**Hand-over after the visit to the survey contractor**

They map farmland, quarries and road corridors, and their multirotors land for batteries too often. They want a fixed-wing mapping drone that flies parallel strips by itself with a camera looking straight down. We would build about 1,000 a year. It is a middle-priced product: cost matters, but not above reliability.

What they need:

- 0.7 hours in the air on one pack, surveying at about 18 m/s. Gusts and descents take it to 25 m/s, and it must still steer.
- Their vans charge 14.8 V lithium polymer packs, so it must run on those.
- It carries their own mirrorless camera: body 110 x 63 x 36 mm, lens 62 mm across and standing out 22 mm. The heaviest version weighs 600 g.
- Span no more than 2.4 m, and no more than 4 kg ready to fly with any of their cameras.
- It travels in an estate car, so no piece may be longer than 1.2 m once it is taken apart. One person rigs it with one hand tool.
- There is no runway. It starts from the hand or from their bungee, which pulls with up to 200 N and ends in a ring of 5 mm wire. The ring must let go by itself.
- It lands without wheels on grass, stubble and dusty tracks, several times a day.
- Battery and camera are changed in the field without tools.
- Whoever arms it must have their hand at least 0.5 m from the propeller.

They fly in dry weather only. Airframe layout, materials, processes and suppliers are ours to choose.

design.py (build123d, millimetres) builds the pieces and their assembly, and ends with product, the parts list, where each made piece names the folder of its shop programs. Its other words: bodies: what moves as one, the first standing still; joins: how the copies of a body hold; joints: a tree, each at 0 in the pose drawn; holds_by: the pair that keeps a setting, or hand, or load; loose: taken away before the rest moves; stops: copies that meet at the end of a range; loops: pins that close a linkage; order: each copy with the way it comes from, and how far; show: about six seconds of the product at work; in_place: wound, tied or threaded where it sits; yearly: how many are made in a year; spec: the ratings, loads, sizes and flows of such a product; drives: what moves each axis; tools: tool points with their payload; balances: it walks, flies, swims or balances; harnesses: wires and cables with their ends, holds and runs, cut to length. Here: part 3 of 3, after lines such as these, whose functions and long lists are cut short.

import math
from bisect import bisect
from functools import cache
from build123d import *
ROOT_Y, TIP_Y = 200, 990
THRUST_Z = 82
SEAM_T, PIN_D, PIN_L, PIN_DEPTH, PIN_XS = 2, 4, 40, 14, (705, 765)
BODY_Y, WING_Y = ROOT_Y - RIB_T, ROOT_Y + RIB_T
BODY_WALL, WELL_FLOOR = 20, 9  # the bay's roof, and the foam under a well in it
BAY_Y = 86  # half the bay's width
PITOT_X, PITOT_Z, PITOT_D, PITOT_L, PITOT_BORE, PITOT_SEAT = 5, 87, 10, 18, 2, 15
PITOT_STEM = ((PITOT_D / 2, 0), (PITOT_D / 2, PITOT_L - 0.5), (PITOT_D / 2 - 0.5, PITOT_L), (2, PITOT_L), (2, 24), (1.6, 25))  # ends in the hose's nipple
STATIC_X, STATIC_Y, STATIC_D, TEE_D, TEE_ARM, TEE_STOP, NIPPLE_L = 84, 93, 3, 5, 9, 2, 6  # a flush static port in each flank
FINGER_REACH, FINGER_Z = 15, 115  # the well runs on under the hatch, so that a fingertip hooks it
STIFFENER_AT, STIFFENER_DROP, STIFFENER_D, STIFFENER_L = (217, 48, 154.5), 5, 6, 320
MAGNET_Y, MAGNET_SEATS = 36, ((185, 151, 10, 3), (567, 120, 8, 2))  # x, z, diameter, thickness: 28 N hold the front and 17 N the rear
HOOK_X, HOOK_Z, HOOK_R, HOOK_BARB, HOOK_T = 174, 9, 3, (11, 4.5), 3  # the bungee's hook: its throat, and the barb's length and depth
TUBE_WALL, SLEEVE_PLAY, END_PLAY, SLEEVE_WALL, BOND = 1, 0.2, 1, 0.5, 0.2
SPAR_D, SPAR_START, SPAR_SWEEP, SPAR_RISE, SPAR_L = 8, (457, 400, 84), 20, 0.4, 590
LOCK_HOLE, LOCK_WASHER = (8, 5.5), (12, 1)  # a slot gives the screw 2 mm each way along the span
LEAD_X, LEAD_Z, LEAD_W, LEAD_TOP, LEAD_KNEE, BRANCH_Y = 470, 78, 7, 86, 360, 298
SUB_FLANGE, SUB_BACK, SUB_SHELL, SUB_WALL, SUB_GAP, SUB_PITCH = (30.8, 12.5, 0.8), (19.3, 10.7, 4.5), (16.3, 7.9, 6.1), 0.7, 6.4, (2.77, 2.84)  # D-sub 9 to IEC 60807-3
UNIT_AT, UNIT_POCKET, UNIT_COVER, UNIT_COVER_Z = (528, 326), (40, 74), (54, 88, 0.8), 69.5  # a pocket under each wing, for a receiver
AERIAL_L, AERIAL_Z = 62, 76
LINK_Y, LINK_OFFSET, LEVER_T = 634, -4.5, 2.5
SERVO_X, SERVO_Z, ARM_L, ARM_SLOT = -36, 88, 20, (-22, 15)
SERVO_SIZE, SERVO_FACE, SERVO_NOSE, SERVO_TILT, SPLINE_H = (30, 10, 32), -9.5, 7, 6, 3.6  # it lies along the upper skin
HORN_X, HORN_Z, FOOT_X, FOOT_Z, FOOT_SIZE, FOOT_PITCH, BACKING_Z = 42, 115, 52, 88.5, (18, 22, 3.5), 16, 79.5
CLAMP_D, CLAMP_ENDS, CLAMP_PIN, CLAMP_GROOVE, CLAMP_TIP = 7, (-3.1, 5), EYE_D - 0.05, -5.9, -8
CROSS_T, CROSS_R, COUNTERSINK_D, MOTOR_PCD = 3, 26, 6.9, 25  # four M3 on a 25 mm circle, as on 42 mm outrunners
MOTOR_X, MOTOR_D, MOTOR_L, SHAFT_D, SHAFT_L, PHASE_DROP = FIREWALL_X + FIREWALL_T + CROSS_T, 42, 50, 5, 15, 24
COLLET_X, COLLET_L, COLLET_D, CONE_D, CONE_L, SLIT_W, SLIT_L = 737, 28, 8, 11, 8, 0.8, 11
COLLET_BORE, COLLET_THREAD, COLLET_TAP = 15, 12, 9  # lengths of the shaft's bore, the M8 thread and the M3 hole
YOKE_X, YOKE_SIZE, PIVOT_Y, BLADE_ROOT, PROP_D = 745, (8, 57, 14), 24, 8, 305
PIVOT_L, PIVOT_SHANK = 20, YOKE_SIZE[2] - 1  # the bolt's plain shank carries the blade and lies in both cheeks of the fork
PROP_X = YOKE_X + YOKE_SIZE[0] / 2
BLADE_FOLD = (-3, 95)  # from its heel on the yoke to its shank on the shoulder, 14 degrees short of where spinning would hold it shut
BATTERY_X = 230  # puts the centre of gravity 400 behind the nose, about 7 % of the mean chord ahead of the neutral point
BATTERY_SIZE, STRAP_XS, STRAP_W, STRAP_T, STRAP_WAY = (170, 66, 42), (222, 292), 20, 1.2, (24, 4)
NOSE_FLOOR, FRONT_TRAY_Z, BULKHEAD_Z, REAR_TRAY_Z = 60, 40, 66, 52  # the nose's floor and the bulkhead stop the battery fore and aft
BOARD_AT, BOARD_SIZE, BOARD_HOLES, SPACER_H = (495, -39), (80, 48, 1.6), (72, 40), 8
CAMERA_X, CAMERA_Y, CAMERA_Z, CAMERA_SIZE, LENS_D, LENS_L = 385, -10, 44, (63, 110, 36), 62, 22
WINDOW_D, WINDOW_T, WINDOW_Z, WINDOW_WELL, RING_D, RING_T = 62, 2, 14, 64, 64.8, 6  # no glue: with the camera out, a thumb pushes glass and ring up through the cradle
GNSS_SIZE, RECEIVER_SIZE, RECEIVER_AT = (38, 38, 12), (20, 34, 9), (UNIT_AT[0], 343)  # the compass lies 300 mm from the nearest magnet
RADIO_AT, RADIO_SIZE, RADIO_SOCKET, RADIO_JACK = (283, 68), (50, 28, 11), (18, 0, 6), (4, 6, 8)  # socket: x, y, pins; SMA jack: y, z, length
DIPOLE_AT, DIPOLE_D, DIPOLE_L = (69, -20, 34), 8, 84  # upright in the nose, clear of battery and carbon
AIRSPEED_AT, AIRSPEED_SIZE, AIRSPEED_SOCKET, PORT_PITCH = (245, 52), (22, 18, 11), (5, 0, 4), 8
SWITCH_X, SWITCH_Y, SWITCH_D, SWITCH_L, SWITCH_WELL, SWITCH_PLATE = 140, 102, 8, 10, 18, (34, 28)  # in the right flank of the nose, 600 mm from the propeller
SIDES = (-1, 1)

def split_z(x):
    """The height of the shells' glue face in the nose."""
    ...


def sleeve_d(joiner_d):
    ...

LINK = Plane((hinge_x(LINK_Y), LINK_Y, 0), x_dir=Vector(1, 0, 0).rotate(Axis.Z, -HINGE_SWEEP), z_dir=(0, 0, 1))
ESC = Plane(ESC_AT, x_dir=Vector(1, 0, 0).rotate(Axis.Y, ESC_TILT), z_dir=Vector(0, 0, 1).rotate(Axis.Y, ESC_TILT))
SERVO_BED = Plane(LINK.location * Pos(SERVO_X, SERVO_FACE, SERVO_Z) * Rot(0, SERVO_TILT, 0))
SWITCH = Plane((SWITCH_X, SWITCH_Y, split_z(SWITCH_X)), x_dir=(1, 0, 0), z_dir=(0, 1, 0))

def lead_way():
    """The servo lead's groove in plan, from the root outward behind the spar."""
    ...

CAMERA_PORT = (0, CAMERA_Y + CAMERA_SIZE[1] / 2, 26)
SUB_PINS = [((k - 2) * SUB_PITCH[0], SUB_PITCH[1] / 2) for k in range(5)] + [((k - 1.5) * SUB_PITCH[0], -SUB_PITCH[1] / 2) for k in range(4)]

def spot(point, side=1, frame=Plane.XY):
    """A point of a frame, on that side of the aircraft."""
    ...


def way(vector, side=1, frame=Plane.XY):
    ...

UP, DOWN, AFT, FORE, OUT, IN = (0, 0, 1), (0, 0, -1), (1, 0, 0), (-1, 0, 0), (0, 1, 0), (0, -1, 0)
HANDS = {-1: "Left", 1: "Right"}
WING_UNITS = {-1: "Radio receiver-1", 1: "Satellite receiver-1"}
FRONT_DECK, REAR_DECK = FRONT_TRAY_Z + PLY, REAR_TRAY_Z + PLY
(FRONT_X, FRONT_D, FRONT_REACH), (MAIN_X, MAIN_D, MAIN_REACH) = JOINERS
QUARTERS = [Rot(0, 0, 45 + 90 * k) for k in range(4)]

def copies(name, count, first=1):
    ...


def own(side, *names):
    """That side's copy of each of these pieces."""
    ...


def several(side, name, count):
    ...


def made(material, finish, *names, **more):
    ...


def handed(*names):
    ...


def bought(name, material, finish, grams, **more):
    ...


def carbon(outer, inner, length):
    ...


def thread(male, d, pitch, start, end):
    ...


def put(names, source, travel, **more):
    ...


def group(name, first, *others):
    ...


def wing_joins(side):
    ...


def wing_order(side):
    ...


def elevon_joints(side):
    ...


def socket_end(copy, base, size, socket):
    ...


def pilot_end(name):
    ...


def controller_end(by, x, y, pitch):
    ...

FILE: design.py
def root_end(side, piece, y, out):
    """The solder cups behind one half of a wing's connector, whose flange lies at y."""
    y += out[1] * (SUB_FLANGE[2] + SUB_BACK[2])
    return {"on": own(side, piece)[0], "by": "solder", "at": spot((LEAD_X, y, LEAD_Z), side), "out": way(out, side),
            "pins": {str(pin): spot((LEAD_X - side * x, y, LEAD_Z + z), side) for pin, (x, z) in enumerate(SUB_PINS[:3 + len(UNIT_CORES[side])], 1)}}


def sensor_port(side):
    return {"on": "Airspeed sensor-1", "by": "fitting", "at": [AIRSPEED_AT[0] - AIRSPEED_SIZE[0] / 2 - NIPPLE_L, AIRSPEED_AT[1] + side * PORT_PITCH / 2, FRONT_TRAY_Z + 6], "out": FORE}


def straight(first, second, size, *cores, skip=0):
    """Pin for pin from one end to the other, which starts skip pins further on; each core is net, colour and amps, or None for an empty pin."""
    return [[core[0], f"{first}.{pin}", f"{second}.{pin + skip}", f"{size} {core[1]}", core[2]] for pin, core in enumerate(cores, 1) if core]


def sleeve_tape(name, x, y, high):
    return {"by": "tape", "on": f"{name} body sleeve-1", "at": [x, y, THRUST_Z + high], "along": AFT}


def dab(copy, point, along, side=1):
    return {"by": "glue", "on": copy, "at": spot(point, side), "along": way(along, side)}


UNIT_CORES = {-1: (("+5V", "red", 0.06), ("SBUS", "white", 0.01), ("GND", "black", 0.06)),
              1: (("+5V", "red", 0.06), ("GNSS_TX", "yellow", 0.01), ("GNSS_RX", "green", 0.01), ("COMPASS_SCL", "orange", 0.01), ("COMPASS_SDA", "blue", 0.01), ("GND", "black", 0.06))}
ROOT_RUNS = {-1: (["rail", 135, [574, 0, 62], [562, -44, 59], [538, -70, 57], "floor"], ["pilot", 135, [540, -4, 92], [550, -40, 70], [538, -70, 59], "floor"]),
             1: (["rail", 80, [568, 46, 65], [554, 62, 59], [536, 72, 56], "floor"], ["pilot", 85, [534, 46, 92], [544, 64, 72], [534, 73, 58], "floor"])}


def wing_harnesses(side):
    hand = HANDS[side]
    wing, size = f"{hand} wing-1", RECEIVER_SIZE if side < 0 else GNSS_SIZE
    cores = (f"PWM_{hand.upper()}", "orange", 0.01), ("+6V_SERVO", "red", 1.4), ("GND", "brown", 1.4)
    _, knee, end = (Vector(x, y, THRUST_Z + 2) for x, y in lead_way())
    bay_plug = {"by": "Dupont 3", "at": spot((SERVO_X - 6, SERVO_FACE - SERVO_SIZE[2] - 27, SERVO_Z - 3), side, LINK), "row": way(AFT, side, LINK)}
    return [
        {"name": f"{hand} root loom", "after": own(side, "Root socket")[0],
         "ends": {"rail": pilot_end(hand.lower()), "pilot": pilot_end("receiver" if side < 0 else "gnss"), "root": root_end(side, "Root socket", BODY_Y, IN)},
         "holds": {"floor": dab("Lower shell-1", (518, 75, REAR_TRAY_Z + 3), FORE, side), "wall": dab("Lower shell-1", (LEAD_X, BAY_Y + 14, LEAD_Z - 2.5), OUT, side)},
         "runs": [*({"via": run, "cover": "twisted"} for run in ROOT_RUNS[side]), ["floor", 72, spot((484, 73, 70), side), "wall", 95, "root"]],
         "wires": [*straight("rail", "root", "AWG24", *cores), *straight("pilot", "root", "AWG28", *UNIT_CORES[side], skip=3)]},
        {"name": f"{hand} wing loom", "after": f"Root rib-{3 if side < 0 else 4}",
         "ends": {"root": root_end(side, "Root plug", BODY_Y + SUB_GAP, OUT),
                  "unit": {"on": WING_UNITS[side], "by": f"JST GH {len(UNIT_CORES[side])}", "at": spot((RECEIVER_AT[0], RECEIVER_AT[1] - size[1] / 2, THRUST_Z - size[2] / 2), side),
                           "out": way(IN, side), "row": AFT},
                  "bay": bay_plug | {"out": way(IN, side, LINK), "mates": f"{hand} servo lead.bay"}},
         "holds": {"first": dab(wing, (LEAD_X, BRANCH_Y - 14, knee.Z), OUT, side),
                   **{name: dab(wing, knee + (end - knee) * share, end - knee, side) for name, share in (("second", 0.25), ("third", 0.85))}},
         "runs": [["root", 76, "first"], ["first", 88, spot((UNIT_AT[0] - 30, BRANCH_Y, knee.Z), side), "unit"],
                  {"via": ["first", 131, spot(knee, side), "second", 135, "third", 33, "bay"], "cover": "twisted"}],
         "wires": [*straight("bay", "root", "AWG26", *cores), *straight("unit", "root", "AWG28", *UNIT_CORES[side], skip=3)]},
        {"name": f"{hand} servo lead", "after": f"@{hand} servo",
         "ends": {"bay": bay_plug | {"out": way(OUT, side, LINK), "mates": f"{hand} wing loom.bay"},
                  "servo": {"on": own(side, "Servo")[0], "by": "lead", "at": spot((-SERVO_NOSE, 4 - SERVO_SIZE[2], -2), side, SERVO_BED),
                            "out": way(FORE, side, SERVO_BED), "row": UP, "pitch": 1.2}},
         "runs": [["bay", 24, "servo"]],
         "wires": straight("bay", "servo", "AWG26", *cores)}]


def receiver_aerial(name, heading, reach):
    """One of the radio receiver's two aerials, which lie at right angles in grooves under the left wing."""
    start = Vector(*RECEIVER_AT, AERIAL_Z) + Vector(heading) * reach
    return {"name": f"{name} aerial", "after": "Radio receiver-1",
            "ends": {"unit": {"on": "Radio receiver-1", "by": "lead", "at": spot(start, -1), "out": way(heading, -1)},
                     "tip": {"by": "open", "at": spot(start + Vector(heading) * AERIAL_L, -1), "out": way(-Vector(heading), -1)}},
            "holds": {"groove": dab("Left wing-1", start + Vector(heading) * (AERIAL_L / 2), heading, -1)},
            "runs": [["unit", AERIAL_L / 2, "groove", AERIAL_L / 2, "tip"]],
            "cables": [{"kind": "coax 1.13", "d": 1.13, "from": "unit", "to": "tip"}]}


POWER = ("GND", "black", 25), ("VBAT", "red", 25)
BATTERY_TOP = FRONT_DECK + BATTERY_SIZE[2]
HOSE = {"kind": "silicone hose 5x2.5", "d": 5, "from": "source", "to": "sensor"}
HARNESSES = [
    {"name": "Battery lead", "after": "Battery strap-1",
     "ends": {"pack": {"on": "Battery-1", "by": "lead", "at": [BATTERY_X + BATTERY_SIZE[0] / 2 - 7, -16, BATTERY_TOP], "out": UP, "row": OUT, "pitch": 5},
              "board": {"board": "Power board-1", "ref": "J1", "keyed": "female housing"}},
     "runs": [["pack", 200, [340, -18, 112], [440, -25, 114], "board"]],
     "wires": straight("pack", "board", "AWG12 silicone", *POWER)},
    {"name": "Controller feed", "after": "Speed controller-1",
     "ends": {"board": {"board": "Power board-1", "ref": "J2", "keyed": "male housing"}, "controller": controller_end("lead", -6, -5, 5)},
     "holds": {"roof": dab("Upper shell-1", (572, -14, FINGER_Z - WELL_FLOOR - 5), AFT)},
     "runs": [["board", 125, [500, -44, 108], [545, -20, 97], "roof", 100, [632, -5, 102], "controller"]],
     "wires": straight("board", "controller", "AWG12 silicone", POWER[0], ("VESC", "red", 25))},
    {"name": "Phase leads", "after": "@motor",
     "ends": {"motor": {"on": "Motor stator-1", "by": "lead", "at": [MOTOR_X, 0, THRUST_Z - PHASE_DROP], "out": FORE, "row": OUT, "pitch": 4},
              "controller": controller_end("bullet", 7, 0, 7)},
     "runs": [["motor", 100, [660, 0, 62], [648, 0, 84], "controller"]],
     "wires": straight("motor", "controller", "AWG14 silicone", ("U", "red", 20), ("V", "yellow", 20), ("W", "black", 20))},
    {"name": "Throttle lead", "after": "Speed controller-1",
     "ends": {"controller": controller_end("lead", -6, 7, 1.2), "rail": pilot_end("throttle")},
     "runs": [{"via": ["controller", 140, [630, 10, 96], [585, 18, 72], "rail"], "cover": "twisted"}],
     "wires": straight("controller", "rail", "AWG26", ("THROTTLE", "white", 0.01), None, ("GND", "black", 0.01))},
    {"name": "Power lead", "after": "Autopilot-1",
     "ends": {"board": {"board": "Power board-1", "ref": "J3", "keyed": "flag marked power"}, "pilot": pilot_end("power")},
     "runs": [["board", 80, [522, -18, 90], "pilot"]],
     "wires": straight("board", "pilot", "AWG26", ("+5V", "red", 0.4), ("+5V", "red", 0.4), ("CURRENT", "blue", 0.01), ("VOLTAGE", "white", 0.01), ("GND", "black", 0.4), ("GND", "black", 0.4))},
    {"name": "Servo supply", "after": "Autopilot-1",
     "ends": {"board": {"board": "Power board-1", "ref": "J4"}, "rail": pilot_end("supply")},
     "runs": [["board", 75, [546, -22, 84], [566, -6, 74], "rail"]],
     "wires": straight("board", "rail", "AWG22", ("+6V_SERVO", "red", 2), ("GND", "black", 2), skip=1)},
    {"name": "Front loom", "after": "Main body sleeve-1",
     "ends": {"modem": socket_end("Telemetry radio-1", (*RADIO_AT, FRONT_TRAY_Z), RADIO_SIZE, RADIO_SOCKET) | {"keyed": "flag marked radio"},
              "sensor": socket_end("Airspeed sensor-1", (*AIRSPEED_AT, FRONT_TRAY_Z), AIRSPEED_SIZE, AIRSPEED_SOCKET),
              "button": {"on": "Safety switch-1", "by": "lead", "at": spot((0, 0, -SWITCH_L), frame=SWITCH), "out": IN, "row": AFT, "pitch": 1},
              **{name: pilot_end(name) for name in ("radio", "airspeed", "switch")}},
     "holds": {"wall": dab("Lower shell-1", (230, BAY_Y - 2, 76), AFT), "front": sleeve_tape("Front", FRONT_X, 72, 9), "main": sleeve_tape("Main", MAIN_X, 66, 10)},
     "runs": [["button", 120, [146, 68, 76], [180, 74, 76], "wall", 106, "front"], ["modem", 62, [305, 70, 80], "front"], ["sensor", 108, [275, 60, 84], "front"],
              {"via": ["front", 115, "main"], "cover": "braid"},
              ["main", 85, [460, 46, 104], "airspeed"], ["main", 60, [462, 52, 98], "radio"], ["main", 75, [474, 54, 98], "switch"]],
     "wires": [*straight("radio", "modem", "AWG28", ("+5V", "red", 0.1), ("TX>RX", "yellow", 0.01), ("RX>TX", "green", 0.01), None, None, ("GND", "black", 0.1)),
               *straight("airspeed", "sensor", "AWG28", ("+5V", "red", 0.01), ("SCL", "yellow", 0.01), ("SDA", "blue", 0.01), ("GND", "black", 0.01)),
               *straight("switch", "button", "AWG28", ("+3V3", "red", 0.01), ("SAFE_LED", "blue", 0.01), ("SAFE", "white", 0.01))]},
    {"name": "Aerial lead", "after": "Telemetry aerial-1",
     "ends": {"aerial": {"on": "Telemetry aerial-1", "by": "lead", "at": [DIPOLE_AT[0] + DIPOLE_D / 2, DIPOLE_AT[1], NOSE_FLOOR + 4], "out": AFT},
              "radio": {"on": "Telemetry radio-1", "by": "SMA", "at": [RADIO_AT[0] - RADIO_SIZE[0] / 2 - RADIO_JACK[2], RADIO_AT[1] + RADIO_JACK[0], FRONT_TRAY_Z + RADIO_JACK[1]], "out": FORE}},
     "holds": {"floor": dab("Lower shell-1", (136, 65, NOSE_FLOOR + 1.2), AFT)},
     "runs": [["aerial", 125, [96, 0, 62], [104, 48, 62], "floor", 106, "radio"]],
     "cables": [{"kind": "coax RG178", "d": 1.8, "from": "aerial", "to": "radio"}]},
    {"name": "Camera trigger", "after": "Camera strap-1",
     "ends": {"pilot": pilot_end("camera"), "camera": {"on": "Camera-1", "by": "micro USB", "at": [CAMERA_X, CAMERA_PORT[1], CAMERA_Z + CAMERA_PORT[2]], "out": OUT, "row": AFT}},
     "holds": {"main": sleeve_tape("Main", MAIN_X, -6, 8.2)},
     "runs": [["camera", 148, [404, 80, 72], [420, 56, 84], [418, 10, 90], "main", 38, [459, 0, 93], "pilot"]],
     "cables": [{"kind": "shutter release cable", "d": 2.5, "from": "camera", "to": "pilot", "amps": 0.02}]},

    {"name": "Pitot hose", "after": "@static line",
     "ends": {"source": {"on": "Pitot head-1", "by": "fitting", "at": [PITOT_X + PITOT_STEM[-1][1], 0, PITOT_Z], "out": AFT}, "sensor": sensor_port(1)},
     "holds": {"floor": dab("Lower shell-1", (195, AIRSPEED_AT[1] + PORT_PITCH / 2, FRONT_TRAY_Z + 2.8), AFT)},
     "runs": [["source", 210, [84, 14, 86], [140, 54, 70], "floor", 34, "sensor"]],
     "cables": [HOSE]},
    {"name": "Static hose", "after": "@static line",
     "ends": {"source": {"on": "Static tee-1", "by": "fitting", "at": spot((STATIC_X + TEE_ARM, 0, split_z(STATIC_X))), "out": AFT}, "sensor": sensor_port(-1)},
     "holds": {"floor": dab("Lower shell-1", (195, AIRSPEED_AT[1] - PORT_PITCH / 2, FRONT_TRAY_Z + 2.8), AFT)},
     "runs": [["source", 128, [120, 18, 70], [144, 43, 66], "floor", 34, "sensor"]],
     "cables": [HOSE]},
    receiver_aerial("Spanwise", OUT, RECEIVER_SIZE[1] / 2), receiver_aerial("Chordwise", AFT, RECEIVER_SIZE[0] / 2), *wing_harnesses(-1), *wing_harnesses(1)]

WHITE, BLACK, ORANGE = "#f4f4f2 plastic", "#1e1e1e plastic", "#f28a30"
MOTOR = "brushless outrunner motor 4250, 750 rpm/V, 14.8 V 750 W, 5 mm shaft in ball bearings"
SERVO = "coreless metal-geared wing servo 30 x 10 x 35.6, 6 V, 0.69 N m, 0.12 s per 60 deg"
HINGE = "pinned nylon hinge 16 x 26"
BODY_MAGNETS, HATCH_MAGNETS = ([*copies("Magnet", 2, first), *copies("Rear magnet", 2, first)] for first in (1, 3))
HATCH_FITTINGS = [*HATCH_MAGNETS, *copies("Hatch stiffener", 2)]

product = {
    "name": "Fixed-wing mapping drone",
    "yearly": 1000,
    "pieces": {
        **made("foam", WHITE, "Upper shell", "Winglet", "Servo cover", "Spar strip", *handed("wing", "wing panel")),  # the foam is EPO of FOAM_DENSITY
        **made("foam", BLACK, "Lower shell", "Hatch", *handed("elevon")),
        **made("foam", "grey plastic", "Camera cradle", "Damping pad", "Window ring"),
        **made("ASA", WHITE, "Receiver cover"),
        **made("ASA", BLACK, "Belly skin", *handed("edge guard", "cuff", "shoulder patch")),
        **made("plywood", f"{ORANGE} paint", "Root rib"),
        **made("plywood", "plywood", "Inner spar link", "Outer spar link", "Lock seat", "Battery tray", "Avionics tray", "Firewall", "Switch plate"),
        **made("plywood", "white paint", "Controller plate"),
        **made("plywood", "#3a3a3c paint", "Seam plate"),
        **made("aluminium 6061-T6", "orange anodised aluminium", "Pitot head"),
        **made("PA6", WHITE, "Horn", "Horn plate"),
        **made("PA6-GF30", BLACK, "Wing lock"),
        **made("PC", "#404042 plastic", "Controller case"),
        **made("aluminium 6063-T6", "black anodised aluminium", "Heat sink"),
        **made("aluminium 6061-T6", "black anodised aluminium", "Yoke", "Tow hook"),
        **made("aluminium 6061-T6", "aluminium", "Motor cross", "Prop driver"),
        **made("aluminium 6061-T6", "polished aluminium", "Spinner"),
        **made("aluminium 7075-T6", "aluminium", "Collet", threads=[thread(True, 8, 1.25, (0, 0, COLLET_L), (0, 0, COLLET_L - COLLET_THREAD)),
                                                                    thread(False, 3, 0.5, (0, 0, COLLET_L), (0, 0, COLLET_L - COLLET_TAP + 1))]),
        **made("brass C360", "nickel", "Rod clamp", threads=[thread(False, 3, 0.5, (0, 0, CLAMP_ENDS[1]), (0, 0, 0))]),
        **made("stainless steel 304", "stainless steel", "Pushrod"),
        **made("FR4", "green", "Power board"),
        "Front joiner": carbon(FRONT_D, FRONT_D - 2 * TUBE_WALL, 2 * FRONT_REACH - END_PLAY),
        "Main joiner": carbon(MAIN_D, MAIN_D - 2 * TUBE_WALL, 2 * MAIN_REACH - END_PLAY),
        "Front body sleeve": carbon(sleeve_d(FRONT_D), FRONT_D + SLEEVE_PLAY, 2 * ROOT_Y),
        "Main body sleeve": carbon(sleeve_d(MAIN_D), MAIN_D + SLEEVE_PLAY, 2 * ROOT_Y),
        "Front wing sleeve": carbon(sleeve_d(FRONT_D), FRONT_D + SLEEVE_PLAY, FRONT_REACH - ROOT_Y),
        "Main wing sleeve": carbon(sleeve_d(MAIN_D), MAIN_D + SLEEVE_PLAY, MAIN_REACH - ROOT_Y),
        "Outer spar": carbon(SPAR_D, SPAR_D - 2 * TUBE_WALL, SPAR_L),
        "Winglet pin": carbon(PIN_D, 0, PIN_L),
        "Hatch stiffener": carbon(STIFFENER_D, STIFFENER_D - 2 * TUBE_WALL, STIFFENER_L),
        "Motor stator": bought(MOTOR, "steel", "black paint", 115, threads=[thread(False, 3, 0.5, (turn * Pos(MOTOR_PCD / 2, 0, 0)).position, (turn * Pos(MOTOR_PCD / 2, 0, 6.5)).position) for turn in QUARTERS]),
        "Motor rotor": bought(MOTOR, "steel", "black paint", 80),
        "Blade": bought("folding pusher propeller blade 12 x 6, 8 mm root", "PA6-GF30", "black plastic", 10),
        "Servo": bought(SERVO, "PA6-GF30", "black plastic", 26.5),
        "Servo output": bought(SERVO, "steel", "steel", 1.5, threads=[thread(False, 2.5, 0.45, (0, 0, SPLINE_H), (0, 0, -2))]),
        "Servo arm": bought(f"servo arm {ARM_L} mm, 25 teeth", "PA6-GF30", "grey plastic", 0.9),
        "Hinge leaf": bought(HINGE, "PA6", "black plastic", 0.4),
        "Hinge flap": bought(HINGE, "PA6", "black plastic", 0.3),
        "Speed controller": bought("brushless speed controller board 80 A, 14.8 V, with current limit, brake and thermal pad", "FR4", "#303032 plastic", 45),
        "Battery": bought("lithium polymer battery pack 4S 14.8 V 10 Ah, with protection and thermistor", "plastic", "blue plastic", 950),
        "Camera": bought("24 MP mirrorless camera with 16 mm lens and its own battery", "plastic", "dark grey plastic", 350),
        "Lens window": bought(f"optical glass window {WINDOW_D} x {WINDOW_T}", "glass", "clear", 15),
        "Autopilot": bought("autopilot with inertial sensors and barometer, 5 V 2 W", "plastic", "black plastic", 38),
        "Satellite receiver": bought("GNSS receiver with compass, 5 V 0.3 W", "plastic", "dark grey plastic", 20),
        "Radio receiver": bought("2.4 GHz radio receiver, 5 V 0.3 W", "plastic", "dark grey plastic", 7),
        "Telemetry radio": bought("915 MHz telemetry radio, 5 V 0.5 W", "plastic", "dark grey plastic", 16),
        "Airspeed sensor": bought("differential pressure airspeed sensor, 5 V 0.05 W", "plastic", "dark grey plastic", 4),
        "Safety switch": bought("sealed lit safety push switch 8 mm with lead, IP67, 3.3 V", "plastic", "red plastic", 2),
        "Telemetry aerial": bought(f"915 MHz helical dipole aerial {DIPOLE_D} x {DIPOLE_L}, with lead and SMA plug", "plastic", "black plastic", 6),
        "Static tube": bought(f"nylon tube {STATIC_D} x {PITOT_BORE} x {STATIC_Y - TEE_STOP}", "PA6", "black plastic", 0.4),
        "Static tee": bought(f"tee for {STATIC_D} mm tube, with hose nipple", "PA6", "white plastic", 0.3),
        "Root socket": bought("D-sub 9 socket with solder cups, 5 A", "steel", "zinc steel", 5),
        "Root plug": bought("D-sub 9 plug with solder cups, 5 A", "steel", "zinc steel", 5),
        "Lock screw": bought("socket cap screw M4x14 with captive 12 mm washer", "steel", "zinc steel", 3.2, threads=[thread(True, 4, 0.7, (0, 0, -LOCK_WASHER[1]), (0, 0, -14))]),
        "Battery strap": bought("hook-and-loop strap 20 x 280", "fabric", "black fabric", 4),
        "Camera strap": bought("hook-and-loop strap 20 x 250", "fabric", "black fabric", 4),
        "Spinner screw": {"bought": "ISO7380 M3x30", "finish": "stainless steel"},
        "Tee nut": bought("pronged tee nut M3", "steel", "zinc steel", 0.6, threads=[thread(False, 3, 0.5, (0, 0, 3.6), (0, 0, -0.8))]),
        "Spacer": bought("nylon hexagon spacer M3 x 8, male and female", "PA6", "black plastic", 0.2,
                         threads=[thread(True, 3, 0.5, (0, 0, 0), (0, 0, -6)), thread(False, 3, 0.5, (0, 0, SPACER_H), (0, 0, 1))]),
        **{name: {"bought": size} for name, size in {
            **{name: f"MAGNET {d}x{thick}" for name, (_, _, d, thick) in zip(("Magnet", "Rear magnet"), MAGNET_SEATS)}, "Lock nut": "ISO10511 M4",
            "Arm screw": "ISO4762 M2.5x6", "Set screw": "ISO4026 M3x4", "Clamp clip": "DIN6799 2.3",
            "Horn screw": "TAPPING 2.2x13", "Cross screw": "ISO4762 M3x8", "Motor screw": "ISO10642 M3x8", "Prop washer": "ISO7089 M8", "Prop nut": "ISO4032 M8",
            "Spacer nut": "ISO4032 M3", "Board screw": "ISO7380 M3x8"}.items()},
        "Pivot screw": bought(f"socket cap screw M3x{PIVOT_L}, class 12.9, with {PIVOT_SHANK} mm plain shank", "steel", "blackened steel", 1.5,
                              threads=[thread(True, 3, 0.5, (0, 0, -PIVOT_SHANK), (0, 0, -PIVOT_L))]),
        **{name: {"bought": size, "finish": "blackened steel"} for name, size in {"Pivot nut": "ISO10511 M3", "Sink screw": "ISO7380 M3x22 with nylon patch"}.items()}},
    "bodies": {
        "airframe": ["Lower shell-1"],
        "hatch": ["Hatch-1", *HATCH_FITTINGS],
        **{f"{HANDS[s].lower()} {name}": members for s in SIDES for name, members in (
            ("elevon", [f"{HANDS[s]} elevon-1", *own(s, "Horn", "Horn plate"), *several(s, "Horn screw", 2), *several(s, "Hinge flap", 4)]),
            ("servo", own(s, "Servo output", "Servo arm", "Arm screw")),
            ("pushrod", own(s, "Pushrod", "Rod clamp", "Set screw", "Clamp clip")),
            ("blade", own(s, "Blade")))},
        "propeller": ["Motor rotor-1", "Collet-1", "Prop driver-1", "Yoke-1", "Prop washer-1", "Prop nut-1", "Spinner-1", "Spinner screw-1", *copies("Pivot screw", 2), *copies("Pivot nut", 2)]},
    "joins": [  # the prop nut and the motor, cross, spinner, arm and set screws also take threadlocker; the sink screws pass through polycarbonate and come with a dry nylon patch
        *[["Lower shell-1", f"{name}-1", "glue"] for name in ("Upper shell", "Belly skin", "Camera cradle", "Battery tray", "Avionics tray", "Front body sleeve", "Main body sleeve",
                                                              "Firewall", "Switch plate", "Tow hook", "Telemetry aerial")],
        ["Battery tray-1", "Tow hook-1", "glue"], ["Switch plate-1", "Safety switch-1", "glue"],
        *[[name, other, "glue"] for name in copies("Static tube", 2) for other in ("Lower shell-1", "Static tee-1")],
        *[["Upper shell-1", name, "glue"] for name in ("Firewall-1", "Pitot head-1", "Controller plate-1", "Front body sleeve-1", "Main body sleeve-1", "Switch plate-1", *BODY_MAGNETS)],
        *[["Hatch-1", name, "glue"] for name in HATCH_FITTINGS],
        *[[name, "Firewall-1", "press"] for name in copies("Tee nut", 4)],  # their prongs bite into the plywood
        *[[name, "Controller plate-1", "press"] for name in copies("Tee nut", 2, 5)],  # likewise
        *[["Lower shell-1", f"{name}-1", "glue"] for name in ("Telemetry radio", "Airspeed sensor")],  # self-adhesive hook-and-loop tape
        *[["Damping pad-1", name, "glue"] for name in ("Avionics tray-1", "Autopilot-1")],  # peelable double-sided tape
        *[[name, held, "tie"] for name in copies("Battery strap", 2) for held in ("Battery-1", "Battery tray-1")],  # drawn tight and shut by hook and loop
        *[["Camera strap-1", held, "tie"] for held in ("Camera-1", "Camera cradle-1")],  # likewise
        ["Collet-1", "Motor rotor-1", "clamp"],  # a slit taper that the prop nut draws into the driver's cone; the nut is a plain one, as only the cone keeps the collet from turning
        *wing_joins(-1), *wing_joins(1)],
    "joints": [
        *elevon_joints(-1), *elevon_joints(1),
        {"name": "hatch", "type": "slide", "on": "airframe", "moves": "hatch", "at": [MAGNET_SEATS[0][0], 0, MAGNET_SEATS[0][1]], "axis": list(UP), "range": [0, 80], "loose": True},  # not loose in flight: four pairs of magnets hold it with about 45 N against 22 N of suction
        {"name": "propeller", "type": "hinge", "on": "airframe", "moves": "propeller", "at": [MOTOR_X, 0, THRUST_Z], "axis": list(AFT)},
        *[{"name": f"{HANDS[s].lower()} blade", "type": "hinge", "on": "propeller", "moves": f"{HANDS[s].lower()} blade", "at": [PROP_X, s * PIVOT_Y, THRUST_Z],
           "axis": [0, 0, -s], "range": list(BLADE_FOLD), "holds_by": "load"} for s in SIDES]],  # spinning opens the blades, the airstream folds them
    "stops": [{"joint": f"{HANDS[s].lower()} blade", "at": end, "between": [*own(s, "Blade"), "Yoke-1"]} for s in SIDES for end in BLADE_FOLD],
    "loops": [{"between": [f"{HANDS[s].lower()} pushrod", f"{HANDS[s].lower()} elevon"], "at": spot((HORN_X, LINK_OFFSET, HORN_Z), s, LINK), "axis": way(OUT, s, LINK)} for s in SIDES],
    "drives": [
        *[{"joint": f"{HANDS[s].lower()} servo", "by": own(s, "Servo", "Servo output"), "rated": 0.3, "peak": 0.69, "speed": 500, "brake": False} for s in SIDES],
        {"joint": "propeller", "by": ["Motor stator-1", "Motor rotor-1"], "rated": 0.45, "peak": 0.62, "speed": 56000, "brake": False}],  # braked by its controller only
    "tools": [{"on": "Camera cradle-1", "at": [CAMERA_X, 0, CAMERA_Z], "payload_kg": 0.6}],  # the heaviest camera that it takes
    "balances": True,  # it flies
    "harnesses": HARNESSES,
    "order": [
        {"put": ["Lower shell-1"]}, put("Belly skin-1", DOWN, 45), put("Camera cradle-1", UP, 70), put("Battery tray-1", UP, 60), put("Tow hook-1", DOWN, 50),
        put(["Telemetry radio-1", "Airspeed sensor-1"], UP, 60), put("Telemetry aerial-1", UP, 60),
        group("static line", "Static tee-1", *[put(own(s, "Static tube"), way(OUT, s), 12) for s in SIDES]), put("@static line", UP, 25),
        group("switch", "Switch plate-1", put("Safety switch-1", OUT, 20)), put("@switch", UP, 40),
        group("rear tray", "Avionics tray-1", put(copies("Spacer", 4), UP, 12), put(copies("Spacer nut", 4), DOWN, 8), put("Power board-1", UP, 15),
              put(copies("Board screw", 4), UP, 12), put("Damping pad-1", UP, 20), put("Autopilot-1", UP, 30)),
        put("@rear tray", UP, 50),
        put(["Front body sleeve-1", "Main body sleeve-1", *copies("Lock seat", 2), *copies("Root socket", 2)], UP, 25),
        group("firewall", "Firewall-1", put(copies("Tee nut", 4), FORE, 10)), put("@firewall", UP, 50),
        put("Upper shell-1", UP, 70), put(BODY_MAGNETS, UP, 30), put("Pitot head-1", FORE, 30),
        group("controller plate", "Controller plate-1", put(copies("Tee nut", 2, 5), way(DOWN, frame=ESC), 10)), put("@controller plate", UP, 25),
        *[step for s in SIDES for step in (put(f"{HANDS[s]} cuff-1", FORE, 110), put(f"{HANDS[s]} shoulder patch-1", UP, 20), put(own(s, "Root rib"), way(OUT, s), 15))],
        group("motor", ["Motor stator-1", "Motor rotor-1"], put("Motor cross-1", FORE, 12), put(copies("Motor screw", 4), FORE, 15)),
        put("@motor", AFT, 60), put(copies("Cross screw", 4), AFT, 65),
        *[put(names, way(UP, frame=ESC), 30) for names in ("Controller case-1", "Speed controller-1", "Heat sink-1", copies("Sink screw", 2))],
        put(["Front joiner-1", "Main joiner-1"], OUT, MAIN_REACH + ROOT_Y + 20),
        *wing_order(-1), *wing_order(1),
        put("Lens window-1", UP, 170), put("Window ring-1", UP, 170), put("Camera-1", UP, 170), {"put": ["Camera strap-1"], "in_place": "threaded"},
        {"put": ["Battery-1"], "path": [[0, 0, 48], [70, 0, 0], [0, 0, 95]]}, {"put": copies("Battery strap", 2), "in_place": "threaded"},
        put("Collet-1", AFT, 25), put("Prop driver-1", AFT, 35),
        group("blades", "Yoke-1", *[step for s in SIDES for step in (put(own(s, "Blade"), way(OUT, s), 15), put(own(s, "Pivot screw"), (0, 0, -s), 25), put(own(s, "Pivot nut"), (0, 0, s), 10))]),
        put("@blades", AFT, 35), *[put(f"{name}-1", AFT, 35) for name in ("Prop washer", "Prop nut", "Spinner", "Spinner screw")],
        group("hatch", "Hatch-1", put(HATCH_FITTINGS, DOWN, 30)), put("@hatch", UP, 70)],
    "show": [
        {"move": {"propeller": 720, "left servo": -24, "right servo": -24}, "seconds": 1.2, "steady": True},
        {"move": {"propeller": 1800, "left servo": 17, "right servo": 17}, "seconds": 1.2, "steady": True},
        {"move": {"propeller": 2700, "left servo": -24, "right servo": 17}, "seconds": 1, "steady": True},
        {"move": {"propeller": 3600, "left servo": 17, "right servo": -24}, "seconds": 1, "steady": True},
        {"move": {"propeller": 3960, "left servo": 0, "right servo": 0}, "seconds": 0.8, "steady": True},
        {"move": {"left blade": 90, "right blade": 90, "left servo": -12, "right servo": -12}, "seconds": 1}],
    "spec": {"grams": 3430, "size": [None, 2120, None], "volts": 14.8, "watts": 170, "run_hours": 0.7,
             "loads": [{"on": "Tow hook-1", "newtons": 200, "way": list(FORE), "at": [HOOK_X - HOOK_R, 0, HOOK_Z]}]},
}
